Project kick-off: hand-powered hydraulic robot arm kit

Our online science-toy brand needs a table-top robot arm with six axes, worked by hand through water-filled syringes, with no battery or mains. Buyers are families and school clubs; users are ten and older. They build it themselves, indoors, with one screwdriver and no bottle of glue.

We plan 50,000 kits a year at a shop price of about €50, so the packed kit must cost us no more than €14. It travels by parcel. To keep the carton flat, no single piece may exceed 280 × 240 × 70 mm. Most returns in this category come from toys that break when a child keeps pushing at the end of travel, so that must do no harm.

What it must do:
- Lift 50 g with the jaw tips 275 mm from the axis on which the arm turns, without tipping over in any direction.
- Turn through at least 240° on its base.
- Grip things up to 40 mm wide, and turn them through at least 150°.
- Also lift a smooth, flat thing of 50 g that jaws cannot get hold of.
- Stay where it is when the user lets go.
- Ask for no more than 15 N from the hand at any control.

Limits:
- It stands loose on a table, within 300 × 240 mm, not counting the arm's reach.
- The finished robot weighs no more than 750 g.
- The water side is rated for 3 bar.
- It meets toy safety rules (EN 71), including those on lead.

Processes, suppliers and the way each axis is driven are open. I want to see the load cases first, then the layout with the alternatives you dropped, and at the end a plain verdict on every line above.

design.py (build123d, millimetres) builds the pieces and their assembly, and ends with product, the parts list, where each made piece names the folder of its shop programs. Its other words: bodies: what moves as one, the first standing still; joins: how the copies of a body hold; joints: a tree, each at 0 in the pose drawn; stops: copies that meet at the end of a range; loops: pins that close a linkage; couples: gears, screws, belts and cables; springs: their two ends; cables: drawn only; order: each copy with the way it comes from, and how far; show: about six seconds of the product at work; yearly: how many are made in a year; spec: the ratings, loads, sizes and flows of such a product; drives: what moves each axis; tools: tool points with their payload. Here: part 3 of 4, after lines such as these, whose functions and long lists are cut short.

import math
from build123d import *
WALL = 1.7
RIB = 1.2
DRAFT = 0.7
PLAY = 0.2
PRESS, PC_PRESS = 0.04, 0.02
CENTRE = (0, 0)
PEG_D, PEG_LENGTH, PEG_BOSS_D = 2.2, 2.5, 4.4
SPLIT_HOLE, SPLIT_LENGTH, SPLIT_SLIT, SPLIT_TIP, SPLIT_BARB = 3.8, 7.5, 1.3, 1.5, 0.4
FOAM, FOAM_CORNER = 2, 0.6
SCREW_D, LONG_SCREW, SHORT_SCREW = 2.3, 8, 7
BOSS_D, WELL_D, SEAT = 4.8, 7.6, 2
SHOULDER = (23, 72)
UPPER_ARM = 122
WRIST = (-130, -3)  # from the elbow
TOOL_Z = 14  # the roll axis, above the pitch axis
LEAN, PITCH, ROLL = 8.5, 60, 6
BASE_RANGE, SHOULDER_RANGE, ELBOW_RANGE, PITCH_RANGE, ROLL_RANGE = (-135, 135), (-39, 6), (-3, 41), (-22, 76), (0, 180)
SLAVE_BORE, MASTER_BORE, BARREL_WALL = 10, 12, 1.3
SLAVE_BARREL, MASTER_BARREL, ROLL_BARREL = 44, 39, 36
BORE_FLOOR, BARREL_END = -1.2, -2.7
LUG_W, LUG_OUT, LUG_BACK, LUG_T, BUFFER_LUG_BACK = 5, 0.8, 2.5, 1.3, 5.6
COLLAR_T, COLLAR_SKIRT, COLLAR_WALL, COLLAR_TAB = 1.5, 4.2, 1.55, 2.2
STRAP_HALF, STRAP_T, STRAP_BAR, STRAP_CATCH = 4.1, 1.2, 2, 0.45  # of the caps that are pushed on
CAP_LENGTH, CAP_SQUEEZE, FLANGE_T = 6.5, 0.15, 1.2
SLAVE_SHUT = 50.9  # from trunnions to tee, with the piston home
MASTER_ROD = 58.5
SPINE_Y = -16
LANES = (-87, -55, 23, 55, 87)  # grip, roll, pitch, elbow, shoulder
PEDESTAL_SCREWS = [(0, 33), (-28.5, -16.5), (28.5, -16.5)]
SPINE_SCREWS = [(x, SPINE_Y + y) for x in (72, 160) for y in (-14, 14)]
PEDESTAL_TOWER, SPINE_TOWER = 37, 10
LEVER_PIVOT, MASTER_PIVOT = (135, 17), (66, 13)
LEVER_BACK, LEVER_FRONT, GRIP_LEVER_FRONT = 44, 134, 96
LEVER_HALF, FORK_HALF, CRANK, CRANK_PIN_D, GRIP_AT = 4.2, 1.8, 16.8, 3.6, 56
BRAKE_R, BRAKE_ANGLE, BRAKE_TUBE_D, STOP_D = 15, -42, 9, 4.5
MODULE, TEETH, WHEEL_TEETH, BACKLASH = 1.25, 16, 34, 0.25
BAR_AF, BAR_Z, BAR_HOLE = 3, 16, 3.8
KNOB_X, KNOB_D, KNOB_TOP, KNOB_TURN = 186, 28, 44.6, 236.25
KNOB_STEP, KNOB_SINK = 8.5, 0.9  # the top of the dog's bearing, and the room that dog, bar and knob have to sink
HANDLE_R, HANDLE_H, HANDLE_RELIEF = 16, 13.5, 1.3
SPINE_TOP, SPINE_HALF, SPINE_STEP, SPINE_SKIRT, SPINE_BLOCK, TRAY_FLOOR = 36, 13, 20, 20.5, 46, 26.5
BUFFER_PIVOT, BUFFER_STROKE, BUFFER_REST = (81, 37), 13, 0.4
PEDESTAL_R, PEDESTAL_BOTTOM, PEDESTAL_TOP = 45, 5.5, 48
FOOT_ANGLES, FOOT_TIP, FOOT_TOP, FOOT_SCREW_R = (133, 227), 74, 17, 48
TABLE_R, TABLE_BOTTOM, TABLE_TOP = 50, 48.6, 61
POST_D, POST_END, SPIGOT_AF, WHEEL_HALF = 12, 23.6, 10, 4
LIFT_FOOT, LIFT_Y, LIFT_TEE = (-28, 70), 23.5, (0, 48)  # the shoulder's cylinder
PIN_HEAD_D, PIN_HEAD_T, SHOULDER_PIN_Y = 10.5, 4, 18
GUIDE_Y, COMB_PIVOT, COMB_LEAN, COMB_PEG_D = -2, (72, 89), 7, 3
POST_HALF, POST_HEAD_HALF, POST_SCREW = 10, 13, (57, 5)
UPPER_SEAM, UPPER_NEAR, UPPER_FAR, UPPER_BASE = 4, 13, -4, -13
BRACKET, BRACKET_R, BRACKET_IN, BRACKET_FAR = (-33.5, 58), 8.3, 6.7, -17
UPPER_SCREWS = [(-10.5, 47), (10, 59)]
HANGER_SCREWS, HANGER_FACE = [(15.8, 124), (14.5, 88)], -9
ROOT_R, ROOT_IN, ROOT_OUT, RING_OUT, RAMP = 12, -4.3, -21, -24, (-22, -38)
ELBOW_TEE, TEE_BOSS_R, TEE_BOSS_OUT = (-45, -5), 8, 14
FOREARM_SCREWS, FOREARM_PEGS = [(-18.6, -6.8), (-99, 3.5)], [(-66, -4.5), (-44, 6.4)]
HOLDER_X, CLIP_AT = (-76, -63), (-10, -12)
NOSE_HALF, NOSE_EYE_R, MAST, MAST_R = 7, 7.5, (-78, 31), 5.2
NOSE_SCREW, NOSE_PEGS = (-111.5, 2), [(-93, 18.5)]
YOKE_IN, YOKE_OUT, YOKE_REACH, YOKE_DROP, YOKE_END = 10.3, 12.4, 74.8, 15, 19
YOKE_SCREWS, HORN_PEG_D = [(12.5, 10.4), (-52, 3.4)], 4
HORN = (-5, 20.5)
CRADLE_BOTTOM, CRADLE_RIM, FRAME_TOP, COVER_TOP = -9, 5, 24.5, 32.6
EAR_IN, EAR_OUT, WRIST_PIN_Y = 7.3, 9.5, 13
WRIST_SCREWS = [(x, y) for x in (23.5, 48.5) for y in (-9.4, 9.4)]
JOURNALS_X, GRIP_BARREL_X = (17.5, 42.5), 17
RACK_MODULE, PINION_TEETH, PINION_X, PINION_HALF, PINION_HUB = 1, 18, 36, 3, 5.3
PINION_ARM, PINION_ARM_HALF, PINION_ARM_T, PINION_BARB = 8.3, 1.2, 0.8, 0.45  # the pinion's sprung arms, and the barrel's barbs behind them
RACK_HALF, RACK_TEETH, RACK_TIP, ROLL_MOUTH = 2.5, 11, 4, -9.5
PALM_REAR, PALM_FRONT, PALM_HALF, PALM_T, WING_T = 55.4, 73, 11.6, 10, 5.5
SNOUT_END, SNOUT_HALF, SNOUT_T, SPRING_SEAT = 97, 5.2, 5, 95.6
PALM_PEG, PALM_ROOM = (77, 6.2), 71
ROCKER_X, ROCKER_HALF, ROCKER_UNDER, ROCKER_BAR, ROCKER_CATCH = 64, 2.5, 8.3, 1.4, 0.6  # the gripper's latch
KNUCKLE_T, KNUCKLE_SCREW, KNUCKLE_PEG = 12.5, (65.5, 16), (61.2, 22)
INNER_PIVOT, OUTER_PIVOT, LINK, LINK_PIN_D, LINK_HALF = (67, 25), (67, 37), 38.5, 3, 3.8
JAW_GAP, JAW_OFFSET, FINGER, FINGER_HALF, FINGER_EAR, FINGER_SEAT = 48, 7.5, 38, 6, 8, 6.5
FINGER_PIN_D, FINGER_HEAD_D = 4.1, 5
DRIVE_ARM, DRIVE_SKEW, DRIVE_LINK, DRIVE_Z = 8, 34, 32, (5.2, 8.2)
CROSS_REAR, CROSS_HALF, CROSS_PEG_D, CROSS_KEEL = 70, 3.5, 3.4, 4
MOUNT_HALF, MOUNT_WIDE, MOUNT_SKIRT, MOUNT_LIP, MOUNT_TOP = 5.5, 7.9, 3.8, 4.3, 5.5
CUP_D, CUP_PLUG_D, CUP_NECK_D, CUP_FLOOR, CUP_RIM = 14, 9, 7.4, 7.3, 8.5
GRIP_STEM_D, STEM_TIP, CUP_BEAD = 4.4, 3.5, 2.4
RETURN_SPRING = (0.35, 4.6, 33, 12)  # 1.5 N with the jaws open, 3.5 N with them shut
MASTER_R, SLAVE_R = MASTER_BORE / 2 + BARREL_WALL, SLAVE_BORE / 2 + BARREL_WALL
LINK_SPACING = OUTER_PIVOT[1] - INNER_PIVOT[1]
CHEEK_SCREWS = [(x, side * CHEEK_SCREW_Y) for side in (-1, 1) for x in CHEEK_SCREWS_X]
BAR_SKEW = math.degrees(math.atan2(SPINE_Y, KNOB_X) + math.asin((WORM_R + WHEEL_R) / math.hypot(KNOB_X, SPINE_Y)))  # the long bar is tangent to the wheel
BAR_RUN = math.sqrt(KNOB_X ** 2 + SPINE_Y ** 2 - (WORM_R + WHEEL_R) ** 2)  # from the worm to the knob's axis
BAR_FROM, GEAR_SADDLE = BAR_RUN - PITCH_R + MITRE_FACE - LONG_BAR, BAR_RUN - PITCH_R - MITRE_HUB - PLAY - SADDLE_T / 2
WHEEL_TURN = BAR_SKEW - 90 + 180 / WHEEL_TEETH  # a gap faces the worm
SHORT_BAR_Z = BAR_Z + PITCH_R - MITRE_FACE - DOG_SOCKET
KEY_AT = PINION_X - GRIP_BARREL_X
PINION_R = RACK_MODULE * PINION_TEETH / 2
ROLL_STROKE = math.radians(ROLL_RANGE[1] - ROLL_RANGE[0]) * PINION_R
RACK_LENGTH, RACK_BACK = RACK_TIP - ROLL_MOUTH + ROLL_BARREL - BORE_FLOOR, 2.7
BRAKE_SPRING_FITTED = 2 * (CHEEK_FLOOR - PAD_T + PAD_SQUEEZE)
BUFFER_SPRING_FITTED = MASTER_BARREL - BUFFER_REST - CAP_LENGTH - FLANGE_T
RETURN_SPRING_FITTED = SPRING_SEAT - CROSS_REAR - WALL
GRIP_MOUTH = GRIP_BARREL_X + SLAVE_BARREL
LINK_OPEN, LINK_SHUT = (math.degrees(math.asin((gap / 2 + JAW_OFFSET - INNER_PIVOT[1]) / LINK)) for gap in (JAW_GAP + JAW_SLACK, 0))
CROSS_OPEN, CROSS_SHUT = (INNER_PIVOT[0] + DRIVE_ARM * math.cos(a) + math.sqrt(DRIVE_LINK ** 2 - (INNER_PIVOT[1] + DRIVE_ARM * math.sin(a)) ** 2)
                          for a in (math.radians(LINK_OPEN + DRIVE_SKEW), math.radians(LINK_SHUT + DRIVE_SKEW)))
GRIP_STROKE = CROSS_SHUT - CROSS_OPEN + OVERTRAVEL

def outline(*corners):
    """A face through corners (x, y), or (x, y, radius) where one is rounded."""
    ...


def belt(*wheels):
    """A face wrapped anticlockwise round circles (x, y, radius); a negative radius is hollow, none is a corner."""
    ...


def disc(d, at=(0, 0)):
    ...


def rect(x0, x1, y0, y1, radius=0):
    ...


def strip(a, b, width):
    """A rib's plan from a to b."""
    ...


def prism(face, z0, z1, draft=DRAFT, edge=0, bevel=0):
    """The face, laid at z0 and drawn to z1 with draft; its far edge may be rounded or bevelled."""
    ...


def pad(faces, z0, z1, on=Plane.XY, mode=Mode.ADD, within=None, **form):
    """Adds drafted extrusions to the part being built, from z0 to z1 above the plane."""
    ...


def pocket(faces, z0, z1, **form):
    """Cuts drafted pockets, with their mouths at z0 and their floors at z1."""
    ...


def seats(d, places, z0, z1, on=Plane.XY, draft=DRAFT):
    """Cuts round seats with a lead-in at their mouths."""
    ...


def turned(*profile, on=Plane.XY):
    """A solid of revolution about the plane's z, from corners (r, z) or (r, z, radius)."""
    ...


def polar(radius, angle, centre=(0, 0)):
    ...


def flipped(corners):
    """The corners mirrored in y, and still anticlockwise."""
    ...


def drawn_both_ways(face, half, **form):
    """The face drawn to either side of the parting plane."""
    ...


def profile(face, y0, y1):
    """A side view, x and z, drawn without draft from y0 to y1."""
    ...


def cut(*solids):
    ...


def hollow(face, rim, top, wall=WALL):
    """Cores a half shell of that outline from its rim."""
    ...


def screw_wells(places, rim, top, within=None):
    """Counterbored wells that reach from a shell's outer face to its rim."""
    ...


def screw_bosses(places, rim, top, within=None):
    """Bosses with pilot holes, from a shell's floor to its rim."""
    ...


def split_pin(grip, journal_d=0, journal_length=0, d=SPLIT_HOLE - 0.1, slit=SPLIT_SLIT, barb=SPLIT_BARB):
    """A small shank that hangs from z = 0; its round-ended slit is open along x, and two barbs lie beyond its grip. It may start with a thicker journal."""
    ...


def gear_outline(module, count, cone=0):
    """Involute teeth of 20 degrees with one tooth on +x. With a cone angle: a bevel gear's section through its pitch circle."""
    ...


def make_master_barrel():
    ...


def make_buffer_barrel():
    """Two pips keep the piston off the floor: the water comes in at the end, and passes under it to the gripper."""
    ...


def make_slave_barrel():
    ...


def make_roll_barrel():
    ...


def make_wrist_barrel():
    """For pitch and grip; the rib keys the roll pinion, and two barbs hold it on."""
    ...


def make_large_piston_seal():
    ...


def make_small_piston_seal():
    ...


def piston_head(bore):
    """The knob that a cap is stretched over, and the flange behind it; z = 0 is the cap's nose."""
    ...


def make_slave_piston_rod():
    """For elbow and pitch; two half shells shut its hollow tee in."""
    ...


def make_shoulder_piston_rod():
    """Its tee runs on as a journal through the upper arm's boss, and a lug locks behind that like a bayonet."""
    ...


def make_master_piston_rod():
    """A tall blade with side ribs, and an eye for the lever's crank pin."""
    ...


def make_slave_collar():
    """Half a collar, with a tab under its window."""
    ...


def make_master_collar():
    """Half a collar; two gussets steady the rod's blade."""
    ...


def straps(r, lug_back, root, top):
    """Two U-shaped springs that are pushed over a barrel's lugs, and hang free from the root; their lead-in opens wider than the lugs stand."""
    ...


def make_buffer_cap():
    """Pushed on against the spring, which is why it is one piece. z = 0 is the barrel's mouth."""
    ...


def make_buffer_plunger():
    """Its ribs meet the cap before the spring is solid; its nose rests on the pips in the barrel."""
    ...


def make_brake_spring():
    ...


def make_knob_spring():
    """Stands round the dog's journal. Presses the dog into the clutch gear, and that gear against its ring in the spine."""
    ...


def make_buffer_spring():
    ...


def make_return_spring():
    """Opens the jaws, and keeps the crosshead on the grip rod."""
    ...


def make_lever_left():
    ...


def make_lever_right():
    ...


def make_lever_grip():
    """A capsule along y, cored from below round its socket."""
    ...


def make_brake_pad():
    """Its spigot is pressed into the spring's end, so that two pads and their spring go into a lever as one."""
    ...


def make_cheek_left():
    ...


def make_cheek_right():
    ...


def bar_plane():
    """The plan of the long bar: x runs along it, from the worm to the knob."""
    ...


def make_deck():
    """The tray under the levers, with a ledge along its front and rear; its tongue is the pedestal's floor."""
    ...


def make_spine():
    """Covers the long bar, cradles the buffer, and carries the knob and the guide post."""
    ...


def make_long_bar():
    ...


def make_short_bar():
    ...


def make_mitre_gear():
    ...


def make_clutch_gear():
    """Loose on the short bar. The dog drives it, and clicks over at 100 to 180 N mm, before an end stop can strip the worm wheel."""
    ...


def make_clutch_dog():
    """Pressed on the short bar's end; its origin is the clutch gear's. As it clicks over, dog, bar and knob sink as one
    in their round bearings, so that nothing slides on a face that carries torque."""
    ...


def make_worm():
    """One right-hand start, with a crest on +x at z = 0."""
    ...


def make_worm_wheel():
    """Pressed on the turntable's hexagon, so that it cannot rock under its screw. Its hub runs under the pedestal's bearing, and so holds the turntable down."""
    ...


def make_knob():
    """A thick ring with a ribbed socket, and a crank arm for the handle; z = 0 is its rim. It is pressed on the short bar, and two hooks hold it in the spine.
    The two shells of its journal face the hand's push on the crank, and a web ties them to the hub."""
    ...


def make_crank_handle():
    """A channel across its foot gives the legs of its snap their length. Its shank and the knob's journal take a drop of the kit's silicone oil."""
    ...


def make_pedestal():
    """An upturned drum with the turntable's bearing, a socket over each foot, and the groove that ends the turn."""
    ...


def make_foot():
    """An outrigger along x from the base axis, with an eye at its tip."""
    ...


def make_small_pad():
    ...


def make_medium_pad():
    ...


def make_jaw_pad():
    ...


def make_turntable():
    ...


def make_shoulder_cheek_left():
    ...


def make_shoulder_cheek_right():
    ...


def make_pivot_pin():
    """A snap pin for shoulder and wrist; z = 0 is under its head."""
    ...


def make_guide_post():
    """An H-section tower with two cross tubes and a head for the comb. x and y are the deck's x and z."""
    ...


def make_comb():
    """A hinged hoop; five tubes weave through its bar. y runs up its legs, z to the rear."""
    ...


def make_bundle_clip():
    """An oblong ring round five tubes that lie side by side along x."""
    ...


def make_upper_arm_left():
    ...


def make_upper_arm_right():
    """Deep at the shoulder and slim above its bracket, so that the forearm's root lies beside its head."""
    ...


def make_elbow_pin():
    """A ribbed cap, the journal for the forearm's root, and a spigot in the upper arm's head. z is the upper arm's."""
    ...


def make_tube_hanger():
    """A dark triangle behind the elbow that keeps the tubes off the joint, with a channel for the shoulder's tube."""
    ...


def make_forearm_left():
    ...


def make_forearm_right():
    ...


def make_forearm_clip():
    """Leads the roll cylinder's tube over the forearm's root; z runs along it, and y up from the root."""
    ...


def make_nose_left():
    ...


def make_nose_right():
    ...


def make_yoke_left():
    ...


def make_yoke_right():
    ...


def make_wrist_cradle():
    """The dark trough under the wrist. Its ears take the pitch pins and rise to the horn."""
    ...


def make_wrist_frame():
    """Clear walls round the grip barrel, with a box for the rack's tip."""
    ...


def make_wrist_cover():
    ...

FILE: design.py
def make_roll_pinion():
    """Keyed by the grip barrel's rib. The barrel's barbs run through two grooves, lift two sprung arms, and then stand behind their tips."""
    bore, groove, half = SLAVE_R + 0.05, SLAVE_R + PINION_BARB + 0.05, PINION_ARM_HALF
    back = groove + PINION_ARM_T
    arm = [(groove, -PINION_HALF), (groove, 1.6 - PINION_ARM), (bore, 0.8 - PINION_ARM), (bore, -PINION_ARM), (back, -PINION_ARM), (back, -PINION_HALF)]
    with BuildPart() as part:
        pad(gear_outline(RACK_MODULE, PINION_TEETH), -PINION_HALF, PINION_HALF, on=Plane.XY.rotated((0, 0, 90)), draft=0)
        pad(disc(2 * SLAVE_R + 2.6), -PINION_HUB, PINION_HUB, draft=0)
        seats(2 * bore, [CENTRE], PINION_HUB, -PINION_HUB, draft=0)
        pocket(rect(0, SLAVE_R + 0.65, -0.85, 0.85), PINION_HUB, -PINION_HALF, draft=0)
        pocket(rect(-half - 0.15, half + 0.15, -groove, groove), -PINION_HALF, PINION_HALF, draft=-DRAFT)
        for side in (1, -1):
            pocket(rect(-half - 1, half + 1, -PINION_R, PINION_R), side * PINION_HUB, side * PINION_HALF, draft=0)
        pad([outline(*((side * y, z) for y, z in arm)) for side in (1, -1)], -half, half, on=Plane.YZ, draft=0)
    return part.part


def make_roll_piston_rack():
    """The roll cylinder's rod; its teeth face -y."""
    pitch, line = math.pi * RACK_MODULE, TOOL_Z + PINION_R - FRAME_TOP
    root, tip = line + 1.25 * RACK_MODULE, line - RACK_MODULE
    half = lambda y: pitch / 4 + BACKLASH / 4 + (line - y) * math.tan(math.radians(20))
    gaps = [RACK_LENGTH - RACK_TIP - math.radians(ROLL) * PINION_R - pitch * k for k in range(-1, RACK_TEETH)]
    with BuildPart() as part:
        add(piston_head(SLAVE_BORE))
        pad(rect(tip, RACK_BACK, CAP_LENGTH + 0.5, RACK_LENGTH), -RACK_HALF, RACK_HALF, on=Plane.YZ, draft=0)
        pocket([outline((tip, z - half(tip)), (root, z - half(root)), (root, z + half(root)), (tip, z + half(tip))) for z in gaps], -RACK_HALF, RACK_HALF, on=Plane.YZ, draft=0)
    return part.part


# Gripper

def make_grip_piston_rod():
    """Its plain nose is the suction cup's plunger, and pushes the gripper's crosshead. Two ribs meet the cup holder at the end of the stroke."""
    r, tip = GRIP_STEM_D / 2, SLAVE_BARREL + STEM_TIP - BORE_FLOOR
    with BuildPart() as part:
        add(piston_head(SLAVE_BORE))
        add(turned((0, CAP_LENGTH + 0.5), (r, CAP_LENGTH + 0.5), (r, tip, 0.4), (0, tip)))
        pad(rect(-3.8, 3.8, -0.8, 0.8), CAP_LENGTH + 0.5, SLAVE_BARREL - BORE_FLOOR - GRIP_STROKE, draft=0)
    return part.part


def make_cup_holder():
    """Caps the grip barrel, guides its rod and holds the cup by two lips. The gripper slides over its flats, and latches behind its skirt."""
    r = CUP_PLUG_D / 2
    with BuildPart() as part:
        straps(SLAVE_R, LUG_BACK, MOUNT_TOP - COLLAR_T, MOUNT_TOP)
        pad(rect(-MOUNT_HALF, MOUNT_HALF, -MOUNT_WIDE, MOUNT_WIDE, 0.8), -MOUNT_SKIRT, MOUNT_TOP, draft=0.6, bevel=0.4)
        seats(2 * SLAVE_R + PLAY, [CENTRE], -MOUNT_SKIRT, 0)
        pocket(rect(-SLAVE_R, SLAVE_R, -r, r), -MOUNT_SKIRT, 0)
        seats(CUP_PLUG_D + 0.1, [CENTRE], MOUNT_TOP, COLLAR_T)
        pocket(disc(GRIP_STEM_D + 0.3), 0, COLLAR_T, draft=0)
        pocket([rect(-2.1, 2.1, side * (CUP_NECK_D / 2 - 0.1), side * (r + 0.5)) for side in (1, -1)], 0, MOUNT_LIP)
        pad([rect(-1.9, 1.9, side * CUP_NECK_D / 2, side * (r + 1)) for side in (1, -1)], MOUNT_LIP, MOUNT_TOP, draft=0, bevel=0.5)
    return part.part


def make_crosshead():
    """Slides in the palm, which takes the drive links' moment; the rod only pushes its tail. The return spring lies in its trough,
    and its keel carries the peg for both links. The origin is on that peg's axis."""
    rear, front, bore = CROSS_REAR - CROSS_OPEN, SPRING_SEAT - PLAY - GRIP_STROKE - CROSS_OPEN, RETURN_SPRING[1] / 2 + 0.15
    tail, r = GRIP_MOUTH + STEM_TIP - CROSS_OPEN, CROSS_PEG_D / 2
    with BuildPart() as part:
        add(drawn_both_ways(rect(rear, front + 1, -CROSS_HALF, CROSS_HALF, 0.3), CROSS_HALF, bevel=0.2))
        pocket(rect(front, front + 2, -SNOUT_HALF, SNOUT_HALF), CROSS_HALF, -CROSS_HALF)
        add(turned((0, tail), (r, tail, 0.4), (r, rear + 1), (0, rear + 1), on=Plane.YZ))
        pocket(rect(rear + WALL - 0.07, front + 1, -bore, bore), CROSS_HALF, -bore)
        pad(belt((-CROSS_KEEL, 0, r), (0, 0, r)), 0.1 - CROSS_HALF, -SNOUT_T, draft=0)
        pad(disc(CROSS_PEG_D), -SNOUT_T, -DRIVE_Z[1] - 1, draft=0, bevel=0.3)
    return part.part


def make_suction_cup():
    """With the gripper off, it is pressed on the work while the rod's nose is flush with its floor. The lever then draws the nose back
    towards the sealing bead: that rarefies the air under the lip and holds over 2 N. Pushing it out again lets go."""
    bore, bead, plug, neck, lip = GRIP_STEM_D / 2 + 0.15, GRIP_STEM_D / 2 - 0.2, CUP_PLUG_D / 2, CUP_NECK_D / 2, CUP_D / 2
    with BuildPart() as part:
        add(turned((bore, COLLAR_T), (neck, COLLAR_T), (plug, COLLAR_T + 1.2), (plug, MOUNT_LIP), (neck, MOUNT_LIP), (neck, MOUNT_TOP), (plug + 0.7, MOUNT_TOP), (plug + 0.9, CUP_FLOOR - 0.5),
                   (lip, CUP_RIM - 0.4), (lip, CUP_RIM), (lip - 0.5, CUP_RIM), (neck, CUP_FLOOR), (bore, CUP_FLOOR, 0.3), (bore, CUP_BEAD + 0.6), (bead, CUP_BEAD, 0.4), (bore, CUP_BEAD - 0.6)))
    return part.part


def make_palm_half():
    """Two of them are pegged together round crosshead and spring; their wings carry the knuckles, so that the gripper comes off whole.
    Their socket slides over the cup holder. A rocker on two torsion bars hooks behind that, and lets go when both thumb pads are pinched."""
    hub_corners = [(PALM_FRONT, 8.5, 2), (PALM_FRONT - 3.5, PALM_HALF, 2), (PALM_REAR, PALM_HALF, 2.5)]
    wing_corners = [(70.5, 10), (69.5, 19.8, 2), (63.6, 20.8), (63.2, 26.8, 1), (PALM_REAR + 0.3, 26.8, 3)]
    snout_corners = [(SNOUT_END, SNOUT_HALF, 2.4), (89, SNOUT_HALF, 10), (80, 9, 6), (PALM_ROOM, 9)]
    hub, wings, snout = (outline(*corners, *flipped(corners)) for corners in (hub_corners, wing_corners, snout_corners))
    ledge, shoulder, channel, keel = GRIP_MOUTH - MOUNT_SKIRT - 0.1, GRIP_MOUTH + MOUNT_TOP + 0.1, CROSS_HALF + 0.12, CROSS_PEG_D / 2 + 0.15
    hook = outline((PALM_REAR + 0.15, ROCKER_UNDER + 0.5), (PALM_REAR + 0.15, MOUNT_WIDE + 0.1), (ledge - 0.3, MOUNT_WIDE - ROCKER_CATCH), (ledge, MOUNT_WIDE - ROCKER_CATCH), (ledge, ROCKER_UNDER + 0.5))
    bar_from, bar_to, bar_end, slit = ROCKER_X - ROCKER_BAR / 2, ROCKER_X + ROCKER_BAR / 2, 7, ROCKER_HALF + 1
    slits = [rect(x0, x1, side * ROCKER_HALF, side * y) for side in (1, -1) for x0, x1, y in
             ((PALM_REAR - 1, bar_from, slit), (bar_to, PALM_ROOM, slit), (bar_from - 1, bar_from, bar_end), (bar_to, bar_to + 1, bar_end))]
    with BuildPart() as part:
        pad(hub, 0, PALM_T, bevel=0.8)
        pad(wings, 0, WING_T)
        pad(snout, 0, SNOUT_T, bevel=0.6)
        pocket([rect(PALM_REAR + 2, 58.6, side * 11, side * 21.5, 0.6) for side in (1, -1)], 0, WING_T - WALL)
        pocket([rect(x0, x1, side * y, side * 9.9, 0.5) for side in (1, -1) for x0, x1, y in ((57.4, 61, 7.2), (67, 69.8, 7.6))], PALM_T, WING_T + 0.5)
        pocket(rect(PALM_REAR - 1, shoulder, -MOUNT_HALF - 0.15, MOUNT_HALF + 0.15), 0, MOUNT_WIDE + 0.05, draft=0.6)
        pocket(rect(PALM_REAR - 1, shoulder, -MOUNT_WIDE - 0.15, MOUNT_WIDE + 0.15), 0, STRAP_HALF + 0.15)
        cut(turned((0, shoulder - 1), (CUP_D / 2 + 0.3, shoulder - 1), (CUP_D / 2 + 0.3, PALM_ROOM - 0.1), (0, PALM_ROOM), on=Plane.YZ))
        pocket([rect(PALM_REAR - 1, PALM_ROOM + 0.3, -slit - 0.3, slit + 0.3), rect(bar_from - 1.3, bar_to + 1.3, -bar_end - 0.3, bar_end + 0.3)], 0, ROCKER_UNDER, draft=0.6)
        pocket([*slits, rect(PALM_ROOM - 1, PALM_ROOM, -slit, slit)], PALM_T, ROCKER_UNDER, draft=0)
        add(profile(hook, -ROCKER_HALF, ROCKER_HALF))
        pad(rect(PALM_ROOM - 3.5, PALM_ROOM - 1.2, 0.2 - ROCKER_HALF, ROCKER_HALF - 0.2, 0.6), PALM_T, PALM_T + 1.2, bevel=0.3)
        pocket(rect(PALM_ROOM - 1, SPRING_SEAT, -channel, channel), 0, channel)
        pocket(rect(CROSS_OPEN - CROSS_KEEL - keel - PLAY, SNOUT_END + 1, -keel, keel, 1), SNOUT_T, CROSS_HALF - 0.3, draft=0)
        add(turned((0, SPRING_SEAT - 1.1), (1.2, SPRING_SEAT - 1.1), (1.7, SPRING_SEAT + 0.2), (0, SPRING_SEAT + 0.2), on=Plane.YZ) & prism(snout, 0, SNOUT_T))
        pad(disc(PEG_D + PC_PRESS, PALM_PEG), 0, -PEG_LENGTH, draft=0, bevel=0.3)
        seats(PEG_D, [(PALM_PEG[0], -PALM_PEG[1])], 0, PEG_LENGTH + 0.3, draft=0)
        pocket([disc(BOSS_D + 0.3, (KNUCKLE_SCREW[0], side * KNUCKLE_SCREW[1])) for side in (1, -1)], WING_T, 0)
        seats(PEG_D, [(KNUCKLE_PEG[0], side * KNUCKLE_PEG[1]) for side in (1, -1)], WING_T, WING_T - PEG_LENGTH - 0.3, draft=0)
    return part.part


def knuckle(side):
    """One lobe of a knuckle: it is pegged on the palm's wing, holds the pins of both links, and keeps the drive link on its pegs."""
    face = outline((60.5, 12, 2.5), (69.5, 12, 2.5), (76, 17.5, 3), (88.5, 26, 4), (87, 42.5, 7), (65, 42.5, 7), (59.5, 30, 6))
    rim, top = side * WING_T, side * KNUCKLE_T
    skin = prism(face, rim, top, edge=1.8)
    with BuildPart() as part:
        add(skin)
        hollow(face, rim, top, 2)
        pad(rect(58, 62.8, 27.2, 33), top - side * RIB, 0, within=skin.fuse(prism(face, rim, 0)))
        pocket(outline((70, 10), (95, 10), (95, 25), (71, 25)), rim, side * (DRIVE_Z[1] + PLAY))
        pad(strip(*(polar(DRIVE_ARM + 2.4, angle + DRIVE_SKEW, INNER_PIVOT) for angle in (LINK_SHUT - 10, LINK_OPEN + 5)), RIB), top - side * RIB, side * (DRIVE_Z[1] + PLAY), draft=0)
        pad([disc(6.4, at) for at in (INNER_PIVOT, OUTER_PIVOT)], top - side * RIB, side * (LINK_HALF + PLAY), within=prism(face, 0, top))
        pad([disc(LINK_PIN_D, at) for at in (INNER_PIVOT, OUTER_PIVOT)], side * (LINK_HALF + 1), side * 0.2, draft=0, bevel=0.3)
        pocket([disc(3.2, at) for at in (INNER_PIVOT, OUTER_PIVOT)], top, side * (LINK_HALF + 2))
        pocket(strip((78.5, 35), (83, 31), 1.4), top, top - side * 0.6, draft=0)
        pad(disc(PEG_BOSS_D, KNUCKLE_PEG), top - side * RIB, rim, within=skin)
        pad(disc(PEG_D - 0.1, KNUCKLE_PEG), rim, rim - side * PEG_LENGTH, draft=0, bevel=0.3)
        if side > 0:
            screw_wells([KNUCKLE_SCREW], rim, top, within=skin)
        else:
            screw_bosses([KNUCKLE_SCREW], -rim - 0.1, top - 0.6, within=prism(face, 10, top, draft=0))
    return part.part


def make_knuckle_top():
    return knuckle(1)


def make_knuckle_bottom():
    return knuckle(-1)


def link_eyes():
    for side in (1, -1):
        seats(LINK_PIN_D + 0.25, [CENTRE], side * LINK_HALF, 0)
        seats(FINGER_PIN_D + 0.25, [(LINK, 0)], side * LINK_HALF, 0)


def inner_link(side):
    """The dark link of a finger's parallelogram, with a peg to one side for the drive link."""
    face, peg = belt((0, 0, 3.5), (9, 0, 3.5), (25, -42, -40), (LINK, 0, 3.5), (22, 0, 3.6)), polar(DRIVE_ARM, DRIVE_SKEW)
    with BuildPart() as part:
        add([drawn_both_ways(face, LINK_HALF, bevel=0.4), drawn_both_ways(disc(5.3, peg), LINK_HALF, bevel=0.4)])
        for way in (1, -1):
            pocket([rect(3.6, 11.6, -1.8, 1.6, 0.6), rect(13, LINK - 4.5, -0.7, 2, 0.6)], way * LINK_HALF, way * 0.8, draft=0)
        pad(disc(4.5, peg), 0, side * (DRIVE_Z[0] - PLAY))
        pad(disc(LINK_PIN_D, peg), 0, side * DRIVE_Z[1], draft=0, bevel=0.3)
        pocket(disc(2.4, peg), -side * LINK_HALF, side * (DRIVE_Z[0] - 2))
        link_eyes()
    return part.part


def make_inner_link_left():
    return inner_link(-1)


def make_inner_link_right():
    return inner_link(1)

def make_outer_link():
    face, boss = belt((0, 0, 3.4), (LINK / 2, -152.4, -150), (LINK, 0, 3.4)), (LINK - 9.3, 1.8)
    with BuildPart() as part:
        add(drawn_both_ways(face, LINK_HALF, bevel=0.4))
        add(drawn_both_ways(belt((11, 1.2, 3.8), (LINK - 9.5, 1.8, 3.8)), WING_T - 0.3, edge=1))
        add(drawn_both_ways(disc(8, boss), WING_T + 1.3, bevel=0.4))
        for way in (1, -1):
            pocket([rect(3, 6.2, -1.4, 1.6, 0.8), belt((11, 1.1, 2), (LINK - 15.5, 1.4, 2)), disc(2, (LINK - 4.4, 0))], way * WING_T, way * 0.8)
            pocket(disc(4.8, boss), way * (WING_T + 1.3), way * 0.8)
        link_eyes()
    return part.part


def make_drive_link():
    """Two of them, one turned over, lap each other on the crosshead's peg."""
    half = (DRIVE_Z[1] - DRIVE_Z[0]) / 2
    with BuildPart() as part:
        pad(belt((0, 0, 3.2), (DRIVE_LINK, 0, 3)), -half, half, bevel=0.3)
        seats(CROSS_PEG_D + PLAY, [CENTRE], half, -half, draft=0)
        seats(LINK_PIN_D + PLAY, [(DRIVE_LINK, 0)], half, -half, draft=0)
        pocket(disc(9), -half, 0.05, draft=0)
        pocket(rect(6, DRIVE_LINK - 4, -1.5, 1.5, 0.8), -half, half - 1.4, draft=0)
    return part.part


def finger_slot():
    """The slide that forms the fork at a finger's root."""
    return prism(rect(-JAW_OFFSET + FOAM + 1.4, 25, -LINK_HALF - 0.5, LINK_HALF + 0.5), -25, 4.6, draft=0.6).moved(Plane.YZ.location)


def make_finger():
    """The origin is its inner pin; its pad's face is on -y."""
    face_y, pins = FOAM - JAW_OFFSET, [CENTRE, (0, LINK_SPACING)]
    root = belt((-1.8, face_y + 2, 2), (7, face_y), (7, 7), (0, LINK_SPACING, 4), (0, 0, 3.9))
    blade = outline((2, face_y), (FINGER, face_y), (FINGER, face_y + 4.5, 2), (12, 7), (2, 7))
    with BuildPart() as part:
        add([drawn_both_ways(root, FINGER_EAR, edge=1), drawn_both_ways(blade, FINGER_HALF, bevel=0.5)])
        for side in (1, -1):
            pocket([outline((8.6, face_y + WALL), (17, face_y + WALL), (17, 3.4), (11.6, 5.2), (8.6, 5.2)), outline((18.3, face_y + WALL), (31, face_y + WALL), (31, -1), (18.3, 3))], side * FINGER_EAR, side * 0.8)
            pocket([disc(FINGER_PIN_D + 0.1 if side > 0 else SPLIT_HOLE, at) for at in pins], side * LINK_HALF, side * FINGER_SEAT, draft=-DRAFT)
            pocket([disc(FINGER_HEAD_D + PLAY, at) for at in pins], side * FINGER_EAR, side * FINGER_SEAT, draft=2)
        add([drawn_both_ways(disc(1.6, (x, 6.8 - (x - 12) * (2.5 - face_y) / (FINGER - 12))), FINGER_HALF - 1.5) for x in (16, 21, 26, 31)])
        cut(finger_slot())
    return part.part


def make_finger_pin():
    """Its head and its barbs lie in the counterbores of a finger's ears."""
    with BuildPart() as part:
        add(turned((0, FINGER_SEAT), (FINGER_HEAD_D / 2, FINGER_SEAT), (FINGER_HEAD_D / 2, FINGER_EAR, 0.3), (0, FINGER_EAR)))
        add(Pos(0, 0, FINGER_SEAT) * split_pin(2 * FINGER_SEAT + PLAY, FINGER_PIN_D, FINGER_SEAT + LINK_HALF + PLAY))
    return part.part


def tapping_screw(length):
    """A pan-head tapping screw 2.3; z = 0 is under its head."""
    r = SCREW_D / 2
    with BuildPart() as part:
        add(turned((0, -length), (0.25, -length), (r, 1.84 - length), (r, 0), (2.2, 0), (2.2, 1.1), (1.45, 1.9), (0, 1.9)))
        pocket([rect(-1.1, 1.1, -0.25, 0.25), rect(-0.25, 0.25, -1.1, 1.1)], 1.9, 0.7, draft=0)
    return part.part


def make_long_screw():
    return tapping_screw(LONG_SCREW)


def make_short_screw():
    return tapping_screw(SHORT_SCREW)



SIDE = Rot(90, 0, 0)  # lays a side view into the x-z plane
OVER, HALVES = Rot(180, 0, 0), (Pos(), Rot(0, 0, 180))


def spot(place, x=0, y=0, z=0):
    """A point of a placed piece, in the product's frame."""
    return (place * Pos(x, y, z)).position


def way(place, x, y, z):
    return spot(place, x, y, z) - spot(place)


def aimed(foot, tip, nozzle):
    """A cylinder's place: its trunnions at foot, its rod toward tip, its nozzle on that side."""
    axis, across = (tip - foot).normalized(), (tip - foot).normalized().cross(Vector(0, 1, 0))
    return Plane(foot, x_dir=across * math.copysign(1, across.dot(Vector(nozzle))), z_dir=axis).location


def upper_at(shoulder):
    return Pos(SHOULDER[0], 0, SHOULDER[1]) * SIDE * Rot(0, 0, -LEAN - shoulder)


def fore_at(elbow):
    return Pos(spot(upper_at(0), 0, UPPER_ARM)) * SIDE * Rot(0, 0, -elbow)


def wrist_at(pitch):
    return Pos(spot(fore_at(0), *WRIST)) * Rot(0, pitch - PITCH, 0) * Rot(0, 0, 180)


UPPER, FORE, HAND = upper_at(0), fore_at(0), wrist_at(0)
TOOL = HAND * Pos(0, 0, TOOL_Z) * Rot(ROLL, 0, 0)
LIFT_BASE, ELBOW_BASE, MAST_TOP = Vector(LIFT_FOOT[0], LIFT_Y, LIFT_FOOT[1]), spot(UPPER, *BRACKET), spot(FORE, *MAST)


def lift_out(shoulder):
    """How far the shoulder's rod stands out at that angle; likewise for elbow and pitch."""
    return (spot(upper_at(shoulder), *LIFT_TEE, -LIFT_Y) - LIFT_BASE).length - SLAVE_SHUT


def elbow_out(elbow):
    return (spot(fore_at(elbow), *ELBOW_TEE) - ELBOW_BASE).length - SLAVE_SHUT


def pitch_out(pitch):
    return YOKE_REACH - math.sqrt((spot(wrist_at(pitch), HORN[0], 0, HORN[1]) - MAST_TOP).length ** 2 - YOKE_DROP ** 2)


AREA_RATIO = (MASTER_BORE / SLAVE_BORE) ** 2
CRANK_BASE = math.dist(LEVER_PIVOT, MASTER_PIVOT)
CRANK_SLOPE = math.degrees(math.atan2(LEVER_PIVOT[1] - MASTER_PIVOT[1], LEVER_PIVOT[0] - MASTER_PIVOT[0]))


def master_span(lever):
    return math.dist(polar(CRANK, lever, LEVER_PIVOT), MASTER_PIVOT)


def lever_angle(start, stroke):
    """Where a lever that was at start stands once its slave has gone out by stroke."""
    span = master_span(start) - stroke / AREA_RATIO
    return CRANK_SLOPE + math.degrees(math.acos((span ** 2 - CRANK_BASE ** 2 - CRANK ** 2) / (2 * CRANK_BASE * CRANK)))


CIRCUITS = ("grip", "roll", "pitch", "elbow", "shoulder")
STROKES = [(0, CROSS_SHUT - CROSS_OPEN), (0, ROLL_STROKE),
           *(tuple(out(end) - out(0) for end in ends) for out, ends in ((pitch_out, PITCH_RANGE), (elbow_out, ELBOW_RANGE), (lift_out, SHOULDER_RANGE)))]
LEVER_ANGLES = [lever_angle(LEVER_BACK, -low) for low, _ in STROKES[:4]] + [lever_angle(LEVER_FRONT, -STROKES[4][1])]

LANE_FRAMES = [Pos(0, y, 0) * SIDE for y in LANES]
LEVERS = [lane * Pos(*LEVER_PIVOT) * Rot(0, 0, angle) for lane, angle in zip(LANE_FRAMES, LEVER_ANGLES)]
BRAKES = [lever * Pos(*polar(BRAKE_R, BRAKE_ANGLE)) for lever in LEVERS]
MASTERS = [aimed(spot(lane, *MASTER_PIVOT), spot(lever, CRANK), (0, 0, 1)) for lane, lever in zip(LANE_FRAMES, LEVERS)]
MASTER_PISTONS = [master * Pos(0, 0, master_span(angle) - MASTER_ROD) for master, angle in zip(MASTERS, LEVER_ANGLES)]
BUFFER = aimed(Vector(BUFFER_PIVOT[0], SPINE_Y, BUFFER_PIVOT[1]), Vector(KNOB_X, SPINE_Y, BUFFER_PIVOT[1]), (0, 0, 1))

HORN_PIN = spot(HAND, HORN[0], 0, HORN[1])
YOKE_TILT = math.degrees(math.atan2(MAST_TOP.Z - HORN_PIN.Z, MAST_TOP.X - HORN_PIN.X) - math.asin(YOKE_DROP / (MAST_TOP - HORN_PIN).length))
YOKE = Pos(MAST_TOP) * SIDE * Rot(0, 0, YOKE_TILT) * Pos(SLAVE_SHUT - SLAVE_BARREL + pitch_out(0), 0, 0)
LIFT = aimed(LIFT_BASE, spot(UPPER, *LIFT_TEE, -LIFT_Y), (0, 0, -1))
ELBOW_SLAVE = aimed(ELBOW_BASE, spot(FORE, *ELBOW_TEE), (-1, 0, 0))
PITCH_SLAVE = aimed(spot(YOKE, SLAVE_BARREL), MAST_TOP, (0, 0, 1))
ROLL_SLAVE = HAND * Plane((PINION_X, ROLL_MOUTH - ROLL_BARREL, FRAME_TOP), x_dir=(-1, 0, 0), z_dir=(0, 1, 0)).location
GRIP_SLAVE = TOOL * Plane((GRIP_BARREL_X, 0, 0), x_dir=(0, 1, 0), z_dir=(1, 0, 0)).location
GRIP_CAP = GRIP_SLAVE * Pos(0, 0, SLAVE_BARREL)
SLAVES = [GRIP_SLAVE, ROLL_SLAVE, PITCH_SLAVE, ELBOW_SLAVE, LIFT]
PISTONS = [slave * Pos(0, 0, BORE_FLOOR + out) for slave, out in zip(SLAVES, (0, 0, pitch_out(0), elbow_out(0), lift_out(0)))]

JAW_SIDES = [TOOL, TOOL * OVER]  # left and right: the same pieces, turned over
INNER_LINKS, OUTER_LINKS = ([side * Pos(*pivot) * Rot(0, 0, LINK_OPEN) for side in JAW_SIDES] for pivot in (INNER_PIVOT, OUTER_PIVOT))
FINGERS = [side * Pos(*polar(LINK, LINK_OPEN, INNER_PIVOT)) for side in JAW_SIDES]
DRIVE_PIN = polar(DRIVE_ARM, LINK_OPEN + DRIVE_SKEW, INNER_PIVOT)
DRIVE_LINKS = [TOOL * Pos(CROSS_OPEN, 0, -sum(DRIVE_Z) / 2) * turn * Rot(0, 0, math.degrees(math.atan2(DRIVE_PIN[1], DRIVE_PIN[0] - CROSS_OPEN))) for turn in (Pos(), OVER)]
RETURN = TOOL * Plane.YZ.offset(SPRING_SEAT - RETURN_SPRING_FITTED).location

APEX = Pos(KNOB_X, SPINE_Y, BAR_Z)
SHAFT = bar_plane().location * Plane((0, 0, BAR_Z), x_dir=(0, 1, 0), z_dir=(1, 0, 0)).location
KNOB = APEX * Rot(0, 0, KNOB_TURN + BAR_SKEW)
HANDLE = KNOB * Pos(HANDLE_R, 0, KNOB_TOP - BAR_Z + 0.15)
FEET = [Rot(0, 0, angle) for angle in FOOT_ANGLES]
POST = Pos(0, GUIDE_Y, 0) * SIDE
COMB = Pos(COMB_PIVOT[0], GUIDE_Y, COMB_PIVOT[1]) * Rot(0, COMB_LEAN, 0) * Plane.YZ.location
BUNDLE = Pos(93, GUIDE_Y, 150) * Rot(0, 38, 0) * Rot(0, 0, 90)
FOREARM_CLIP = FORE * Pos(CLIP_AT[0], ROOT_R, CLIP_AT[1]) * Rot(0, 90, 0)

# Screws, by the face under each head
LONG_SCREWS = {
    "pedestal": [Pos(*at, PEDESTAL_TOWER - SEAT) * OVER for at in PEDESTAL_SCREWS],
    "spine": [Pos(*at, SPINE_TOWER - SEAT) * OVER for at in SPINE_SCREWS],
    "levers": [lane * Pos(*LEVER_PIVOT, -SEAT) * OVER for lane in LANE_FRAMES],
    "wheel": [Pos(0, 0, BAR_Z - WHEEL_HALF) * OVER],
    "cheeks": [Pos(*at, TABLE_TOP - WALL) * OVER for at in CHEEK_SCREWS],
    "upper arm": [UPPER * Pos(*at, UPPER_SEAM - SEAT) * OVER for at in UPPER_SCREWS],
    "elbow": [UPPER * Pos(0, UPPER_ARM, UPPER_SEAM + SEAT)],
    "forearm": [FORE * Pos(*at, SEAT) for at in FOREARM_SCREWS],
    "yoke": [YOKE * Pos(*at, SEAT) for at in YOKE_SCREWS],
    "wrist": [HAND * Pos(*at, CRADLE_RIM - SEAT) * OVER for at in WRIST_SCREWS],
}
SHORT_SCREWS = {
    "feet": [foot * Pos(FOOT_SCREW_R, 0, FOOT_TOP - SEAT) * OVER for foot in FEET],
    "nose": [FORE * Pos(*NOSE_SCREW, -SEAT) * OVER],
    "post": [Pos(POST_SCREW[0], GUIDE_Y + side * POST_SCREW[1], SPINE_BLOCK - WALL) * OVER for side in (1, -1)],
    "hanger": [UPPER * Pos(*at, UPPER_FAR - SEAT) * OVER for at in HANGER_SCREWS],
    "knuckles": [side * Pos(*KNUCKLE_SCREW, WING_T + SEAT) for side in JAW_SIDES],
}
SMALL_PADS = [foot * Pos(FOOT_TIP - 12, 0, 0) for foot in FEET] + [Pos(-20, 0, 0), Pos(KNOB_X + 4, SPINE_Y, 0)]
MEDIUM_PADS = [Pos(x, side * 96, 0) for x in (74, 142) for side in (1, -1)]

if __name__ == "__main__":
    cheek_left, cheek_right, lever_left, lever_right, lever_grip = make_cheek_left(), make_cheek_right(), make_lever_left(), make_lever_right(), make_lever_grip()
    brake_pad, brake_spring, master_barrel, master_collar, master_rod = make_brake_pad(), make_brake_spring(), make_master_barrel(), make_master_collar(), make_master_piston_rod()
    large_cap, small_cap, slave_barrel, wrist_barrel, slave_collar, slave_rod = make_large_piston_seal(), make_small_piston_seal(), make_slave_barrel(), make_wrist_barrel(), make_slave_collar(), make_slave_piston_rod()
    foot, pivot_pin, palm_half, knuckle_top, knuckle_bottom = make_foot(), make_pivot_pin(), make_palm_half(), make_knuckle_top(), make_knuckle_bottom()
    outer_link, drive_link, finger, finger_pin, jaw_pad = make_outer_link(), make_drive_link(), make_finger(), make_finger_pin(), make_jaw_pad()
    small_pad, medium_pad, long_screw, short_screw = make_small_pad(), make_medium_pad(), make_long_screw(), make_short_screw()
    assembly = Compound(children=[
        Pos() * make_deck(),  # Deck-1
        Pos() * make_spine(),  # Spine-1
        Pos() * make_pedestal(),  # Pedestal-1
        *[place * foot for place in FEET],  # Foot
        *[place * small_pad for place in SMALL_PADS],  # Small pad
        *[place * medium_pad for place in MEDIUM_PADS],  # Medium pad
        POST * make_guide_post(),  # Guide post-1
        COMB * make_comb(),  # Comb-1
        BUNDLE * make_bundle_clip(),  # Bundle clip-1
        SHAFT * Pos(0, 0, BAR_FROM) * make_long_bar(),  # Long bar-1
        SHAFT * make_worm(),  # Worm-1
        SHAFT * Pos(0, 0, BAR_RUN) * OVER * make_mitre_gear(),  # Mitre gear-1
        KNOB * make_clutch_gear(),  # Clutch gear-1
        KNOB * make_clutch_dog(),  # Clutch dog-1
        KNOB * Pos(0, 0, SHORT_BAR_Z - BAR_Z) * make_short_bar(),  # Short bar-1
        KNOB * Pos(0, 0, SPINE_TOP + KNOB_SINK - BAR_Z) * make_knob(),  # Knob-1
        Pos(KNOB_X, SPINE_Y, KNOB_STEP) * make_knob_spring(),  # Knob spring-1
        HANDLE * make_crank_handle(),  # Crank handle-1
        *[place * cheek_left for place in LANE_FRAMES],  # Cheek left
        *[place * cheek_right for place in LANE_FRAMES],  # Cheek right
        *[place * lever_left for place in LEVERS],  # Lever left
        *[place * lever_right for place in LEVERS],  # Lever right
        *[place * Pos(GRIP_AT, 0, 0) * Plane.YZ.location * lever_grip for place in LEVERS],  # Lever grip
        *[place * Pos(0, 0, -BRAKE_SPRING_FITTED / 2) * brake_spring for place in BRAKES],  # Brake spring
        *[place * turn * Pos(0, 0, BRAKE_SPRING_FITTED / 2) * brake_pad for place in BRAKES for turn in (Pos(), OVER)],  # Brake pad
        *[place * master_barrel for place in MASTERS],  # Master barrel
        *[place * Pos(0, 0, MASTER_BARREL) * turn * master_collar for place in MASTERS for turn in HALVES],  # Master collar
        *[place * master_rod for place in MASTER_PISTONS],  # Master piston rod
        *[place * large_cap for place in [*MASTER_PISTONS, BUFFER * Pos(0, 0, BUFFER_REST)]],  # Large piston seal
        BUFFER * make_buffer_barrel(),  # Buffer barrel-1
        BUFFER * Pos(0, 0, BUFFER_REST) * make_buffer_plunger(),  # Buffer plunger-1
        BUFFER * Pos(0, 0, MASTER_BARREL - BUFFER_SPRING_FITTED) * make_buffer_spring(),  # Buffer spring-1
        BUFFER * Pos(0, 0, MASTER_BARREL) * make_buffer_cap(),  # Buffer cap-1
        Pos() * make_turntable(),  # Turntable-1
        Pos(0, 0, BAR_Z) * Rot(0, 0, WHEEL_TURN) * make_worm_wheel(),  # Worm wheel-1
        SIDE * make_shoulder_cheek_left(),  # Shoulder cheek left-1
        SIDE * make_shoulder_cheek_right(),  # Shoulder cheek right-1
        *[UPPER * turn * Pos(0, 0, SHOULDER_PIN_Y) * pivot_pin for turn in (Pos(), OVER)],  # Pivot pin
        *[FORE * Pos(*WRIST) * turn * Pos(0, 0, WRIST_PIN_Y) * pivot_pin for turn in (Pos(), OVER)],  # Pivot pin
        UPPER * make_upper_arm_left(),  # Upper arm left-1
        UPPER * make_upper_arm_right(),  # Upper arm right-1
        UPPER * make_tube_hanger(),  # Tube hanger-1
        UPPER * Pos(0, UPPER_ARM, 0) * make_elbow_pin(),  # Elbow pin-1
        *[place * slave_barrel for place in SLAVES[3:]],  # Slave barrel
        *[place * wrist_barrel for place in (GRIP_SLAVE, PITCH_SLAVE)],  # Wrist barrel
        *[place * Pos(0, 0, SLAVE_BARREL) * turn * slave_collar for place in SLAVES[2:] for turn in HALVES],  # Slave collar
        *[place * slave_rod for place in PISTONS[2:4]],  # Slave piston rod
        PISTONS[4] * make_shoulder_piston_rod(),  # Shoulder piston rod-1
        *[place * small_cap for place in PISTONS],  # Small piston seal
        FORE * make_forearm_left(),  # Forearm left-1
        FORE * make_forearm_right(),  # Forearm right-1
        FOREARM_CLIP * make_forearm_clip(),  # Forearm clip-1
        FORE * make_nose_left(),  # Nose left-1
        FORE * make_nose_right(),  # Nose right-1
        YOKE * make_yoke_left(),  # Yoke left-1
        YOKE * make_yoke_right(),  # Yoke right-1
        HAND * make_wrist_cradle(),  # Wrist cradle-1
        HAND * make_wrist_frame(),  # Wrist frame-1
        HAND * make_wrist_cover(),  # Wrist cover-1
        ROLL_SLAVE * make_roll_barrel(),  # Roll barrel-1
        PISTONS[1] * make_roll_piston_rack(),  # Roll piston rack-1
        GRIP_SLAVE * Pos(0, 0, KEY_AT) * make_roll_pinion(),  # Roll pinion-1
        PISTONS[0] * make_grip_piston_rod(),  # Grip piston rod-1
        GRIP_CAP * make_cup_holder(),  # Cup holder-1
        GRIP_CAP * make_suction_cup(),  # Suction cup-1
        RETURN * make_return_spring(),  # Return spring-1
        TOOL * Pos(CROSS_OPEN, 0, 0) * make_crosshead(),  # Crosshead-1
        *[side * palm_half for side in JAW_SIDES],  # Palm half
        *[side * knuckle_top for side in JAW_SIDES],  # Knuckle top
        *[side * knuckle_bottom for side in JAW_SIDES],  # Knuckle bottom
        INNER_LINKS[0] * make_inner_link_left(),  # Inner link left-1
        INNER_LINKS[1] * make_inner_link_right(),  # Inner link right-1
        *[place * outer_link for place in OUTER_LINKS],  # Outer link
        *[place * drive_link for place in DRIVE_LINKS],  # Drive link
        *[place * finger for place in FINGERS],  # Finger
        *[place * Pos(0, y, 0) * finger_pin for place in FINGERS for y in (0, LINK_SPACING)],  # Finger pin
        *[place * Pos(FINGER / 2, FOAM - JAW_OFFSET, 0) * SIDE * jaw_pad for place in FINGERS],  # Jaw pad
        *[place * long_screw for places in LONG_SCREWS.values() for place in places],  # Long screw
        *[place * short_screw for places in SHORT_SCREWS.values() for place in places],  # Short screw
    ])

DARK, WHITE, ORANGE, BLACK = "#34363c plastic", "#ebebee plastic", "#f4501e plastic", "black rubber"
BLUE, TUBE_BLUE = "#1e55d2 translucent plastic", "#4a8cf0 translucent plastic"
MADE = [
    ("ABS", DARK, ["Deck", "Spine", "Pedestal", "Foot", "Guide post", "Cheek left", "Cheek right", "Shoulder cheek left", "Shoulder cheek right",
                   "Tube hanger", "Nose left", "Nose right", "Wrist cradle", "Inner link left", "Inner link right", "Buffer plunger", "Grip piston rod", "Cup holder"]),
    ("ABS", WHITE, ["Lever left", "Lever right", "Master collar", "Slave collar", "Turntable", "Upper arm left", "Upper arm right", "Forearm left", "Forearm right",
                    "Yoke left", "Yoke right", "Wrist cover", "Knuckle top", "Knuckle bottom", "Drive link", "Finger", "Finger pin"]),
    ("ABS", ORANGE, ["Comb", "Bundle clip", "Forearm clip", "Crank handle", "Lever grip", "Master piston rod", "Slave piston rod", "Shoulder piston rod",
                     "Roll piston rack", "Buffer cap", "Pivot pin", "Elbow pin", "Outer link"]),
    ("acetal (POM)", ORANGE, ["Mitre gear", "Clutch dog", "Worm", "Roll pinion", "Crosshead"]),
    ("acetal (POM)", DARK, ["Knob"]),
    ("PA6", WHITE, ["Worm wheel", "Clutch gear"]),
    ("PP", BLUE, ["Master barrel", "Buffer barrel", "Slave barrel", "Wrist barrel", "Roll barrel"]),
    ("PC", BLUE, ["Wrist frame", "Palm half"]),
    ("rubber EPDM", BLACK, ["Large piston seal", "Small piston seal"]),
    ("rubber NBR", BLACK, ["Brake pad"]),
    ("silicone", "clear", ["Suction cup"]),
    ("foam", "#26262c foam", ["Small pad", "Medium pad", "Jaw pad"]),
    ("spring steel", "steel", ["Brake spring", "Knob spring", "Buffer spring", "Return spring"]),
    ("mild steel S235", "zinc steel", ["Long bar", "Short bar"]),  # unleaded, for children handle them
]
PIECES = {name: {"folder": name.lower().replace(" ", "_"), "material": material, "finish": finish} for material, finish, names in MADE for name in names}
PIECES |= {"Long screw": {"bought": f"TAPPING {SCREW_D}x{LONG_SCREW}"}, "Short screw": {"bought": f"TAPPING {SCREW_D}x{SHORT_SCREW}"}}


def named(piece, *numbers):
    return [f"{piece}-{number}" for number in numbers or [1]]


def pair(piece, k):
    """The k-th two copies of a piece that is used in pairs."""
    return named(piece, 2 * k - 1, 2 * k)


def ones(*pieces):
    return [f"{piece}-1" for piece in pieces]


def screws(where):
    """The copies of the screws that hold that sub-assembly."""
    for piece, groups in (("Long screw", LONG_SCREWS), ("Short screw", SHORT_SCREWS)):
        owners = [name for name, places in groups.items() for _ in places]
        if where in owners:
            return named(piece, *(k + 1 for k, owner in enumerate(owners) if owner == where))


def xyz(vector):
    return [round(value, 8) + 0.0 for value in Vector(vector)]


def joint(name, kind, on, moves, at, axis, **more):
    return {"name": name, "type": kind, "on": on, "moves": moves, "at": xyz(at), "axis": xyz(axis), **more}


def loop(first, second, at, axis):
    return {"between": [first, second], "at": xyz(at), "axis": xyz(axis)}


def put(copies, side=None, travel=30, place=Pos()):
    """A step of assembly; side is the way that it comes from, in that place's axes."""
    step = {"put": [copies] if isinstance(copies, str) else copies}
    return step | {"from": xyz(way(place, *side)), "travel": travel} if side else step


def group(name, *steps):
    return {"group": name, "steps": list(steps)}


X, Y, Z, BACK, NEAR, DOWN = (1, 0, 0), (0, 1, 0), (0, 0, 1), (-1, 0, 0), (0, -1, 0), (0, 0, -1)
LANE_NUMBERS = list(enumerate(CIRCUITS, 1))
HANDS = list(enumerate(("left", "right"), 1))
TOOL_X, TOOL_UP = way(TOOL, *X), way(TOOL, *Z)
SLAVE_BODIES = ("palm", "wrist", "yoke", "elbow barrel", "shoulder barrel")
SLAVE_BARRELS = ("Wrist barrel-1", "Roll barrel-1", "Wrist barrel-2", "Slave barrel-1", "Slave barrel-2")
SLAVE_RODS = ones("Grip piston rod", "Roll piston rack") + named("Slave piston rod", 1, 2) + ones("Shoulder piston rod")

BODIES = {
    "frame": ones("Deck", "Spine", "Pedestal"),
    "comb": ones("Comb"),
    "knob": ones("Knob", "Short bar", "Clutch dog", "Clutch gear"),  # they turn as one until the dog clicks over
    "handle": ones("Crank handle"),
    "shaft": ones("Long bar", "Worm", "Mitre gear"),
    "turntable": ones("Turntable", "Worm wheel", "Shoulder cheek left", "Shoulder cheek right") + screws("wheel") + screws("cheeks"),
    "upper arm": ones("Upper arm left", "Upper arm right", "Tube hanger", "Elbow pin") + named("Pivot pin", 1, 2) + screws("upper arm") + screws("elbow") + screws("hanger"),
    "forearm": ones("Forearm left", "Forearm right", "Forearm clip", "Nose left", "Nose right") + named("Pivot pin", 3, 4) + screws("forearm") + screws("nose"),
    "wrist": ones("Wrist cradle", "Wrist frame", "Wrist cover", "Roll barrel") + screws("wrist"),
    "palm": ones("Wrist barrel", "Roll pinion", "Cup holder", "Suction cup", "Return spring") + pair("Palm half", 1) + pair("Knuckle top", 1) + pair("Knuckle bottom", 1) + screws("knuckles"),
    "yoke": ones("Yoke left", "Yoke right") + pair("Slave collar", 1) + named("Wrist barrel", 2) + screws("yoke"),
    "elbow barrel": ["Slave barrel-1", *pair("Slave collar", 2)],
    "shoulder barrel": ["Slave barrel-2", *pair("Slave collar", 3)],
    "buffer piston": ["Buffer plunger-1", "Large piston seal-6"],
}
for k, name in LANE_NUMBERS:
    BODIES[f"{name} lever"] = [f"{piece}-{k}" for piece in ("Lever left", "Lever right", "Lever grip", "Brake spring")] + pair("Brake pad", k)
    BODIES[f"{name} master barrel"] = [f"Master barrel-{k}", *pair("Master collar", k)]
    BODIES[f"{name} master piston"] = [f"Master piston rod-{k}", f"Large piston seal-{k}"]
    BODIES[f"{name} piston"] = [SLAVE_RODS[k - 1], f"Small piston seal-{k}"]
BODIES["grip piston"] += ones("Crosshead")  # the return spring keeps it on the rod's nose
for k, hand in HANDS:
    BODIES[f"{hand} inner link"], BODIES[f"{hand} outer link"], BODIES[f"{hand} drive link"] = [f"Inner link {hand}-1"], [f"Outer link-{k}"], [f"Drive link-{k}"]
    BODIES[f"{hand} finger"] = [f"Finger-{k}", f"Jaw pad-{k}"] + pair("Finger pin", k)

LEVER_RANGES = [[round(lever_angle(angle, end) - angle, 2) + 0.0 for end in stroke] for angle, stroke in zip(LEVER_ANGLES, STROKES)]
LEVER_RANGES[0][1] = GRIP_LEVER_FRONT - LEVER_BACK
JOINTS = [joint(f"{name} lever", "hinge", "frame", f"{name} lever", spot(LEVERS[k - 1]), NEAR, range=LEVER_RANGES[k - 1], holds_by=[f"Brake pad-{2 * k - 1}", f"Cheek left-{k}"]) for k, name in LANE_NUMBERS]
JOINTS += [
    joint("crank", "hinge", "frame", "knob", spot(APEX), Z, range=[WHEEL_TEETH * end for end in BASE_RANGE]),
    joint("shaft", "hinge", "frame", "shaft", spot(SHAFT), way(SHAFT, *Z)),
    joint("handle", "hinge", "knob", "handle", spot(HANDLE), Z),
    joint("comb", "hinge", "frame", "comb", spot(COMB), Y, slack=True),
    joint("buffer", "slide", "frame", "buffer piston", spot(BUFFER), X),
]

# The arm
JOINTS += [
    joint("base", "hinge", "frame", "turntable", (0, 0, PEDESTAL_TOP), Z, range=BASE_RANGE),
    joint("shoulder", "hinge", "turntable", "upper arm", spot(UPPER), Y, range=SHOULDER_RANGE),
    joint("elbow", "hinge", "upper arm", "forearm", spot(FORE), Y, range=ELBOW_RANGE),
    joint("pitch", "hinge", "forearm", "wrist", spot(HAND), Y, range=PITCH_RANGE),
    joint("roll", "hinge", "wrist", "palm", spot(TOOL, PINION_X), -TOOL_X, range=ROLL_RANGE),
    joint("shoulder trunnions", "hinge", "turntable", "shoulder barrel", LIFT_BASE, Y),
    joint("elbow trunnions", "hinge", "upper arm", "elbow barrel", ELBOW_BASE, Y),
    joint("horn", "hinge", "wrist", "yoke", HORN_PIN, Y),
]
LOOPS = [loop("shoulder piston", "upper arm", spot(UPPER, *LIFT_TEE, -LIFT_Y), Y), loop("elbow piston", "forearm", spot(FORE, *ELBOW_TEE), Y), loop("pitch piston", "forearm", MAST_TOP, Y)]
COUPLES = [
    {"follows": "shaft", "drive": "crank", "ratio": 1, "between": ones("Mitre gear", "Clutch gear")},
    {"follows": "base", "drive": "shaft", "ratio": -1 / WHEEL_TEETH, "between": ones("Worm wheel", "Worm")},
    {"follows": "roll", "drive": "roll slave", "ratio": math.degrees(1 / PINION_R), "between": ones("Roll pinion", "Roll piston rack")},
]

# Each circuit: the lever pushes its master, and the water in the tube pushes the slave 1.44 times as far; weight and suction bring it back.
# The grip lever goes on to its block after the jaws have met, and the rest of its water fills the buffer, whose spring keeps the squeeze.
JAW_SHARE = STROKES[0][1] / AREA_RATIO / (master_span(LEVER_BACK) - master_span(GRIP_LEVER_FRONT))
for (k, name), master, slave, body in zip(LANE_NUMBERS, MASTERS, SLAVES, SLAVE_BODIES):
    JOINTS += [joint(f"{name} master trunnions", "hinge", "frame", f"{name} master barrel", spot(master), Y),
               joint(f"{name} master", "slide", f"{name} master barrel", f"{name} master piston", spot(master), way(master, *Z)),
               joint(f"{name} slave", "slide", body, f"{name} piston", spot(slave), way(slave, *Z))]
    LOOPS.append(loop(f"{name} master piston", f"{name} lever", spot(LEVERS[k - 1], CRANK), Y))
    COUPLES.append({"follows": f"{name} slave", "drive": f"{name} master", "ratio": -AREA_RATIO * (JAW_SHARE if name == "grip" else 1), "cable": True})
COUPLES.append({"follows": "buffer", "drive": "grip master", "ratio": JAW_SHARE - 1, "cable": True})

# The crosshead pushes the jaws shut, and each finger rides on a parallelogram
for (k, hand), inner, outer, link, tip in zip(HANDS, INNER_LINKS, OUTER_LINKS, DRIVE_LINKS, FINGERS):
    JOINTS += [joint(f"{hand} jaw", "hinge", "palm", f"{hand} inner link", spot(inner), way(inner, *DOWN)),
               joint(f"{hand} outer link", "hinge", "palm", f"{hand} outer link", spot(outer), TOOL_UP),
               joint(f"{hand} drive link", "hinge", "grip piston", f"{hand} drive link", spot(link), TOOL_UP),
               joint(f"{hand} finger", "hinge", f"{hand} inner link", f"{hand} finger", spot(tip), TOOL_UP)]
    LOOPS += [loop(f"{hand} drive link", f"{hand} inner link", spot(link, DRIVE_LINK), TOOL_UP), loop(f"{hand} outer link", f"{hand} finger", spot(outer, LINK), TOOL_UP)]

LEVER_ENDS = [[[f"Lever left-{k}", f"Cheek left-{k}"]] * 2 for k, _ in LANE_NUMBERS]
LEVER_ENDS[0][1], LEVER_ENDS[1][1], LEVER_ENDS[4][0] = ["Lever left-1", "Deck-1"], ["Lever left-2", "Deck-1"], ["Lever left-5", "Deck-1"]
STOPS = [{"joint": f"{name} lever", "at": at, "between": two} for name, ends, twos in zip(CIRCUITS, LEVER_RANGES, LEVER_ENDS) for at, two in zip(ends, twos)]
STOPS += [{"joint": "crank", "at": WHEEL_TEETH * end, "between": ones("Turntable", "Pedestal")} for end in BASE_RANGE]

# Hexagons carry the torque, and the saddles shut worm and gear in along the bar
JOINS = [[*two, "press"] for two in (
    ones("Worm", "Long bar"), ones("Mitre gear", "Long bar"), ones("Clutch dog", "Short bar"), ones("Knob", "Short bar"), ones("Worm wheel", "Turntable"), pair("Palm half", 1))]
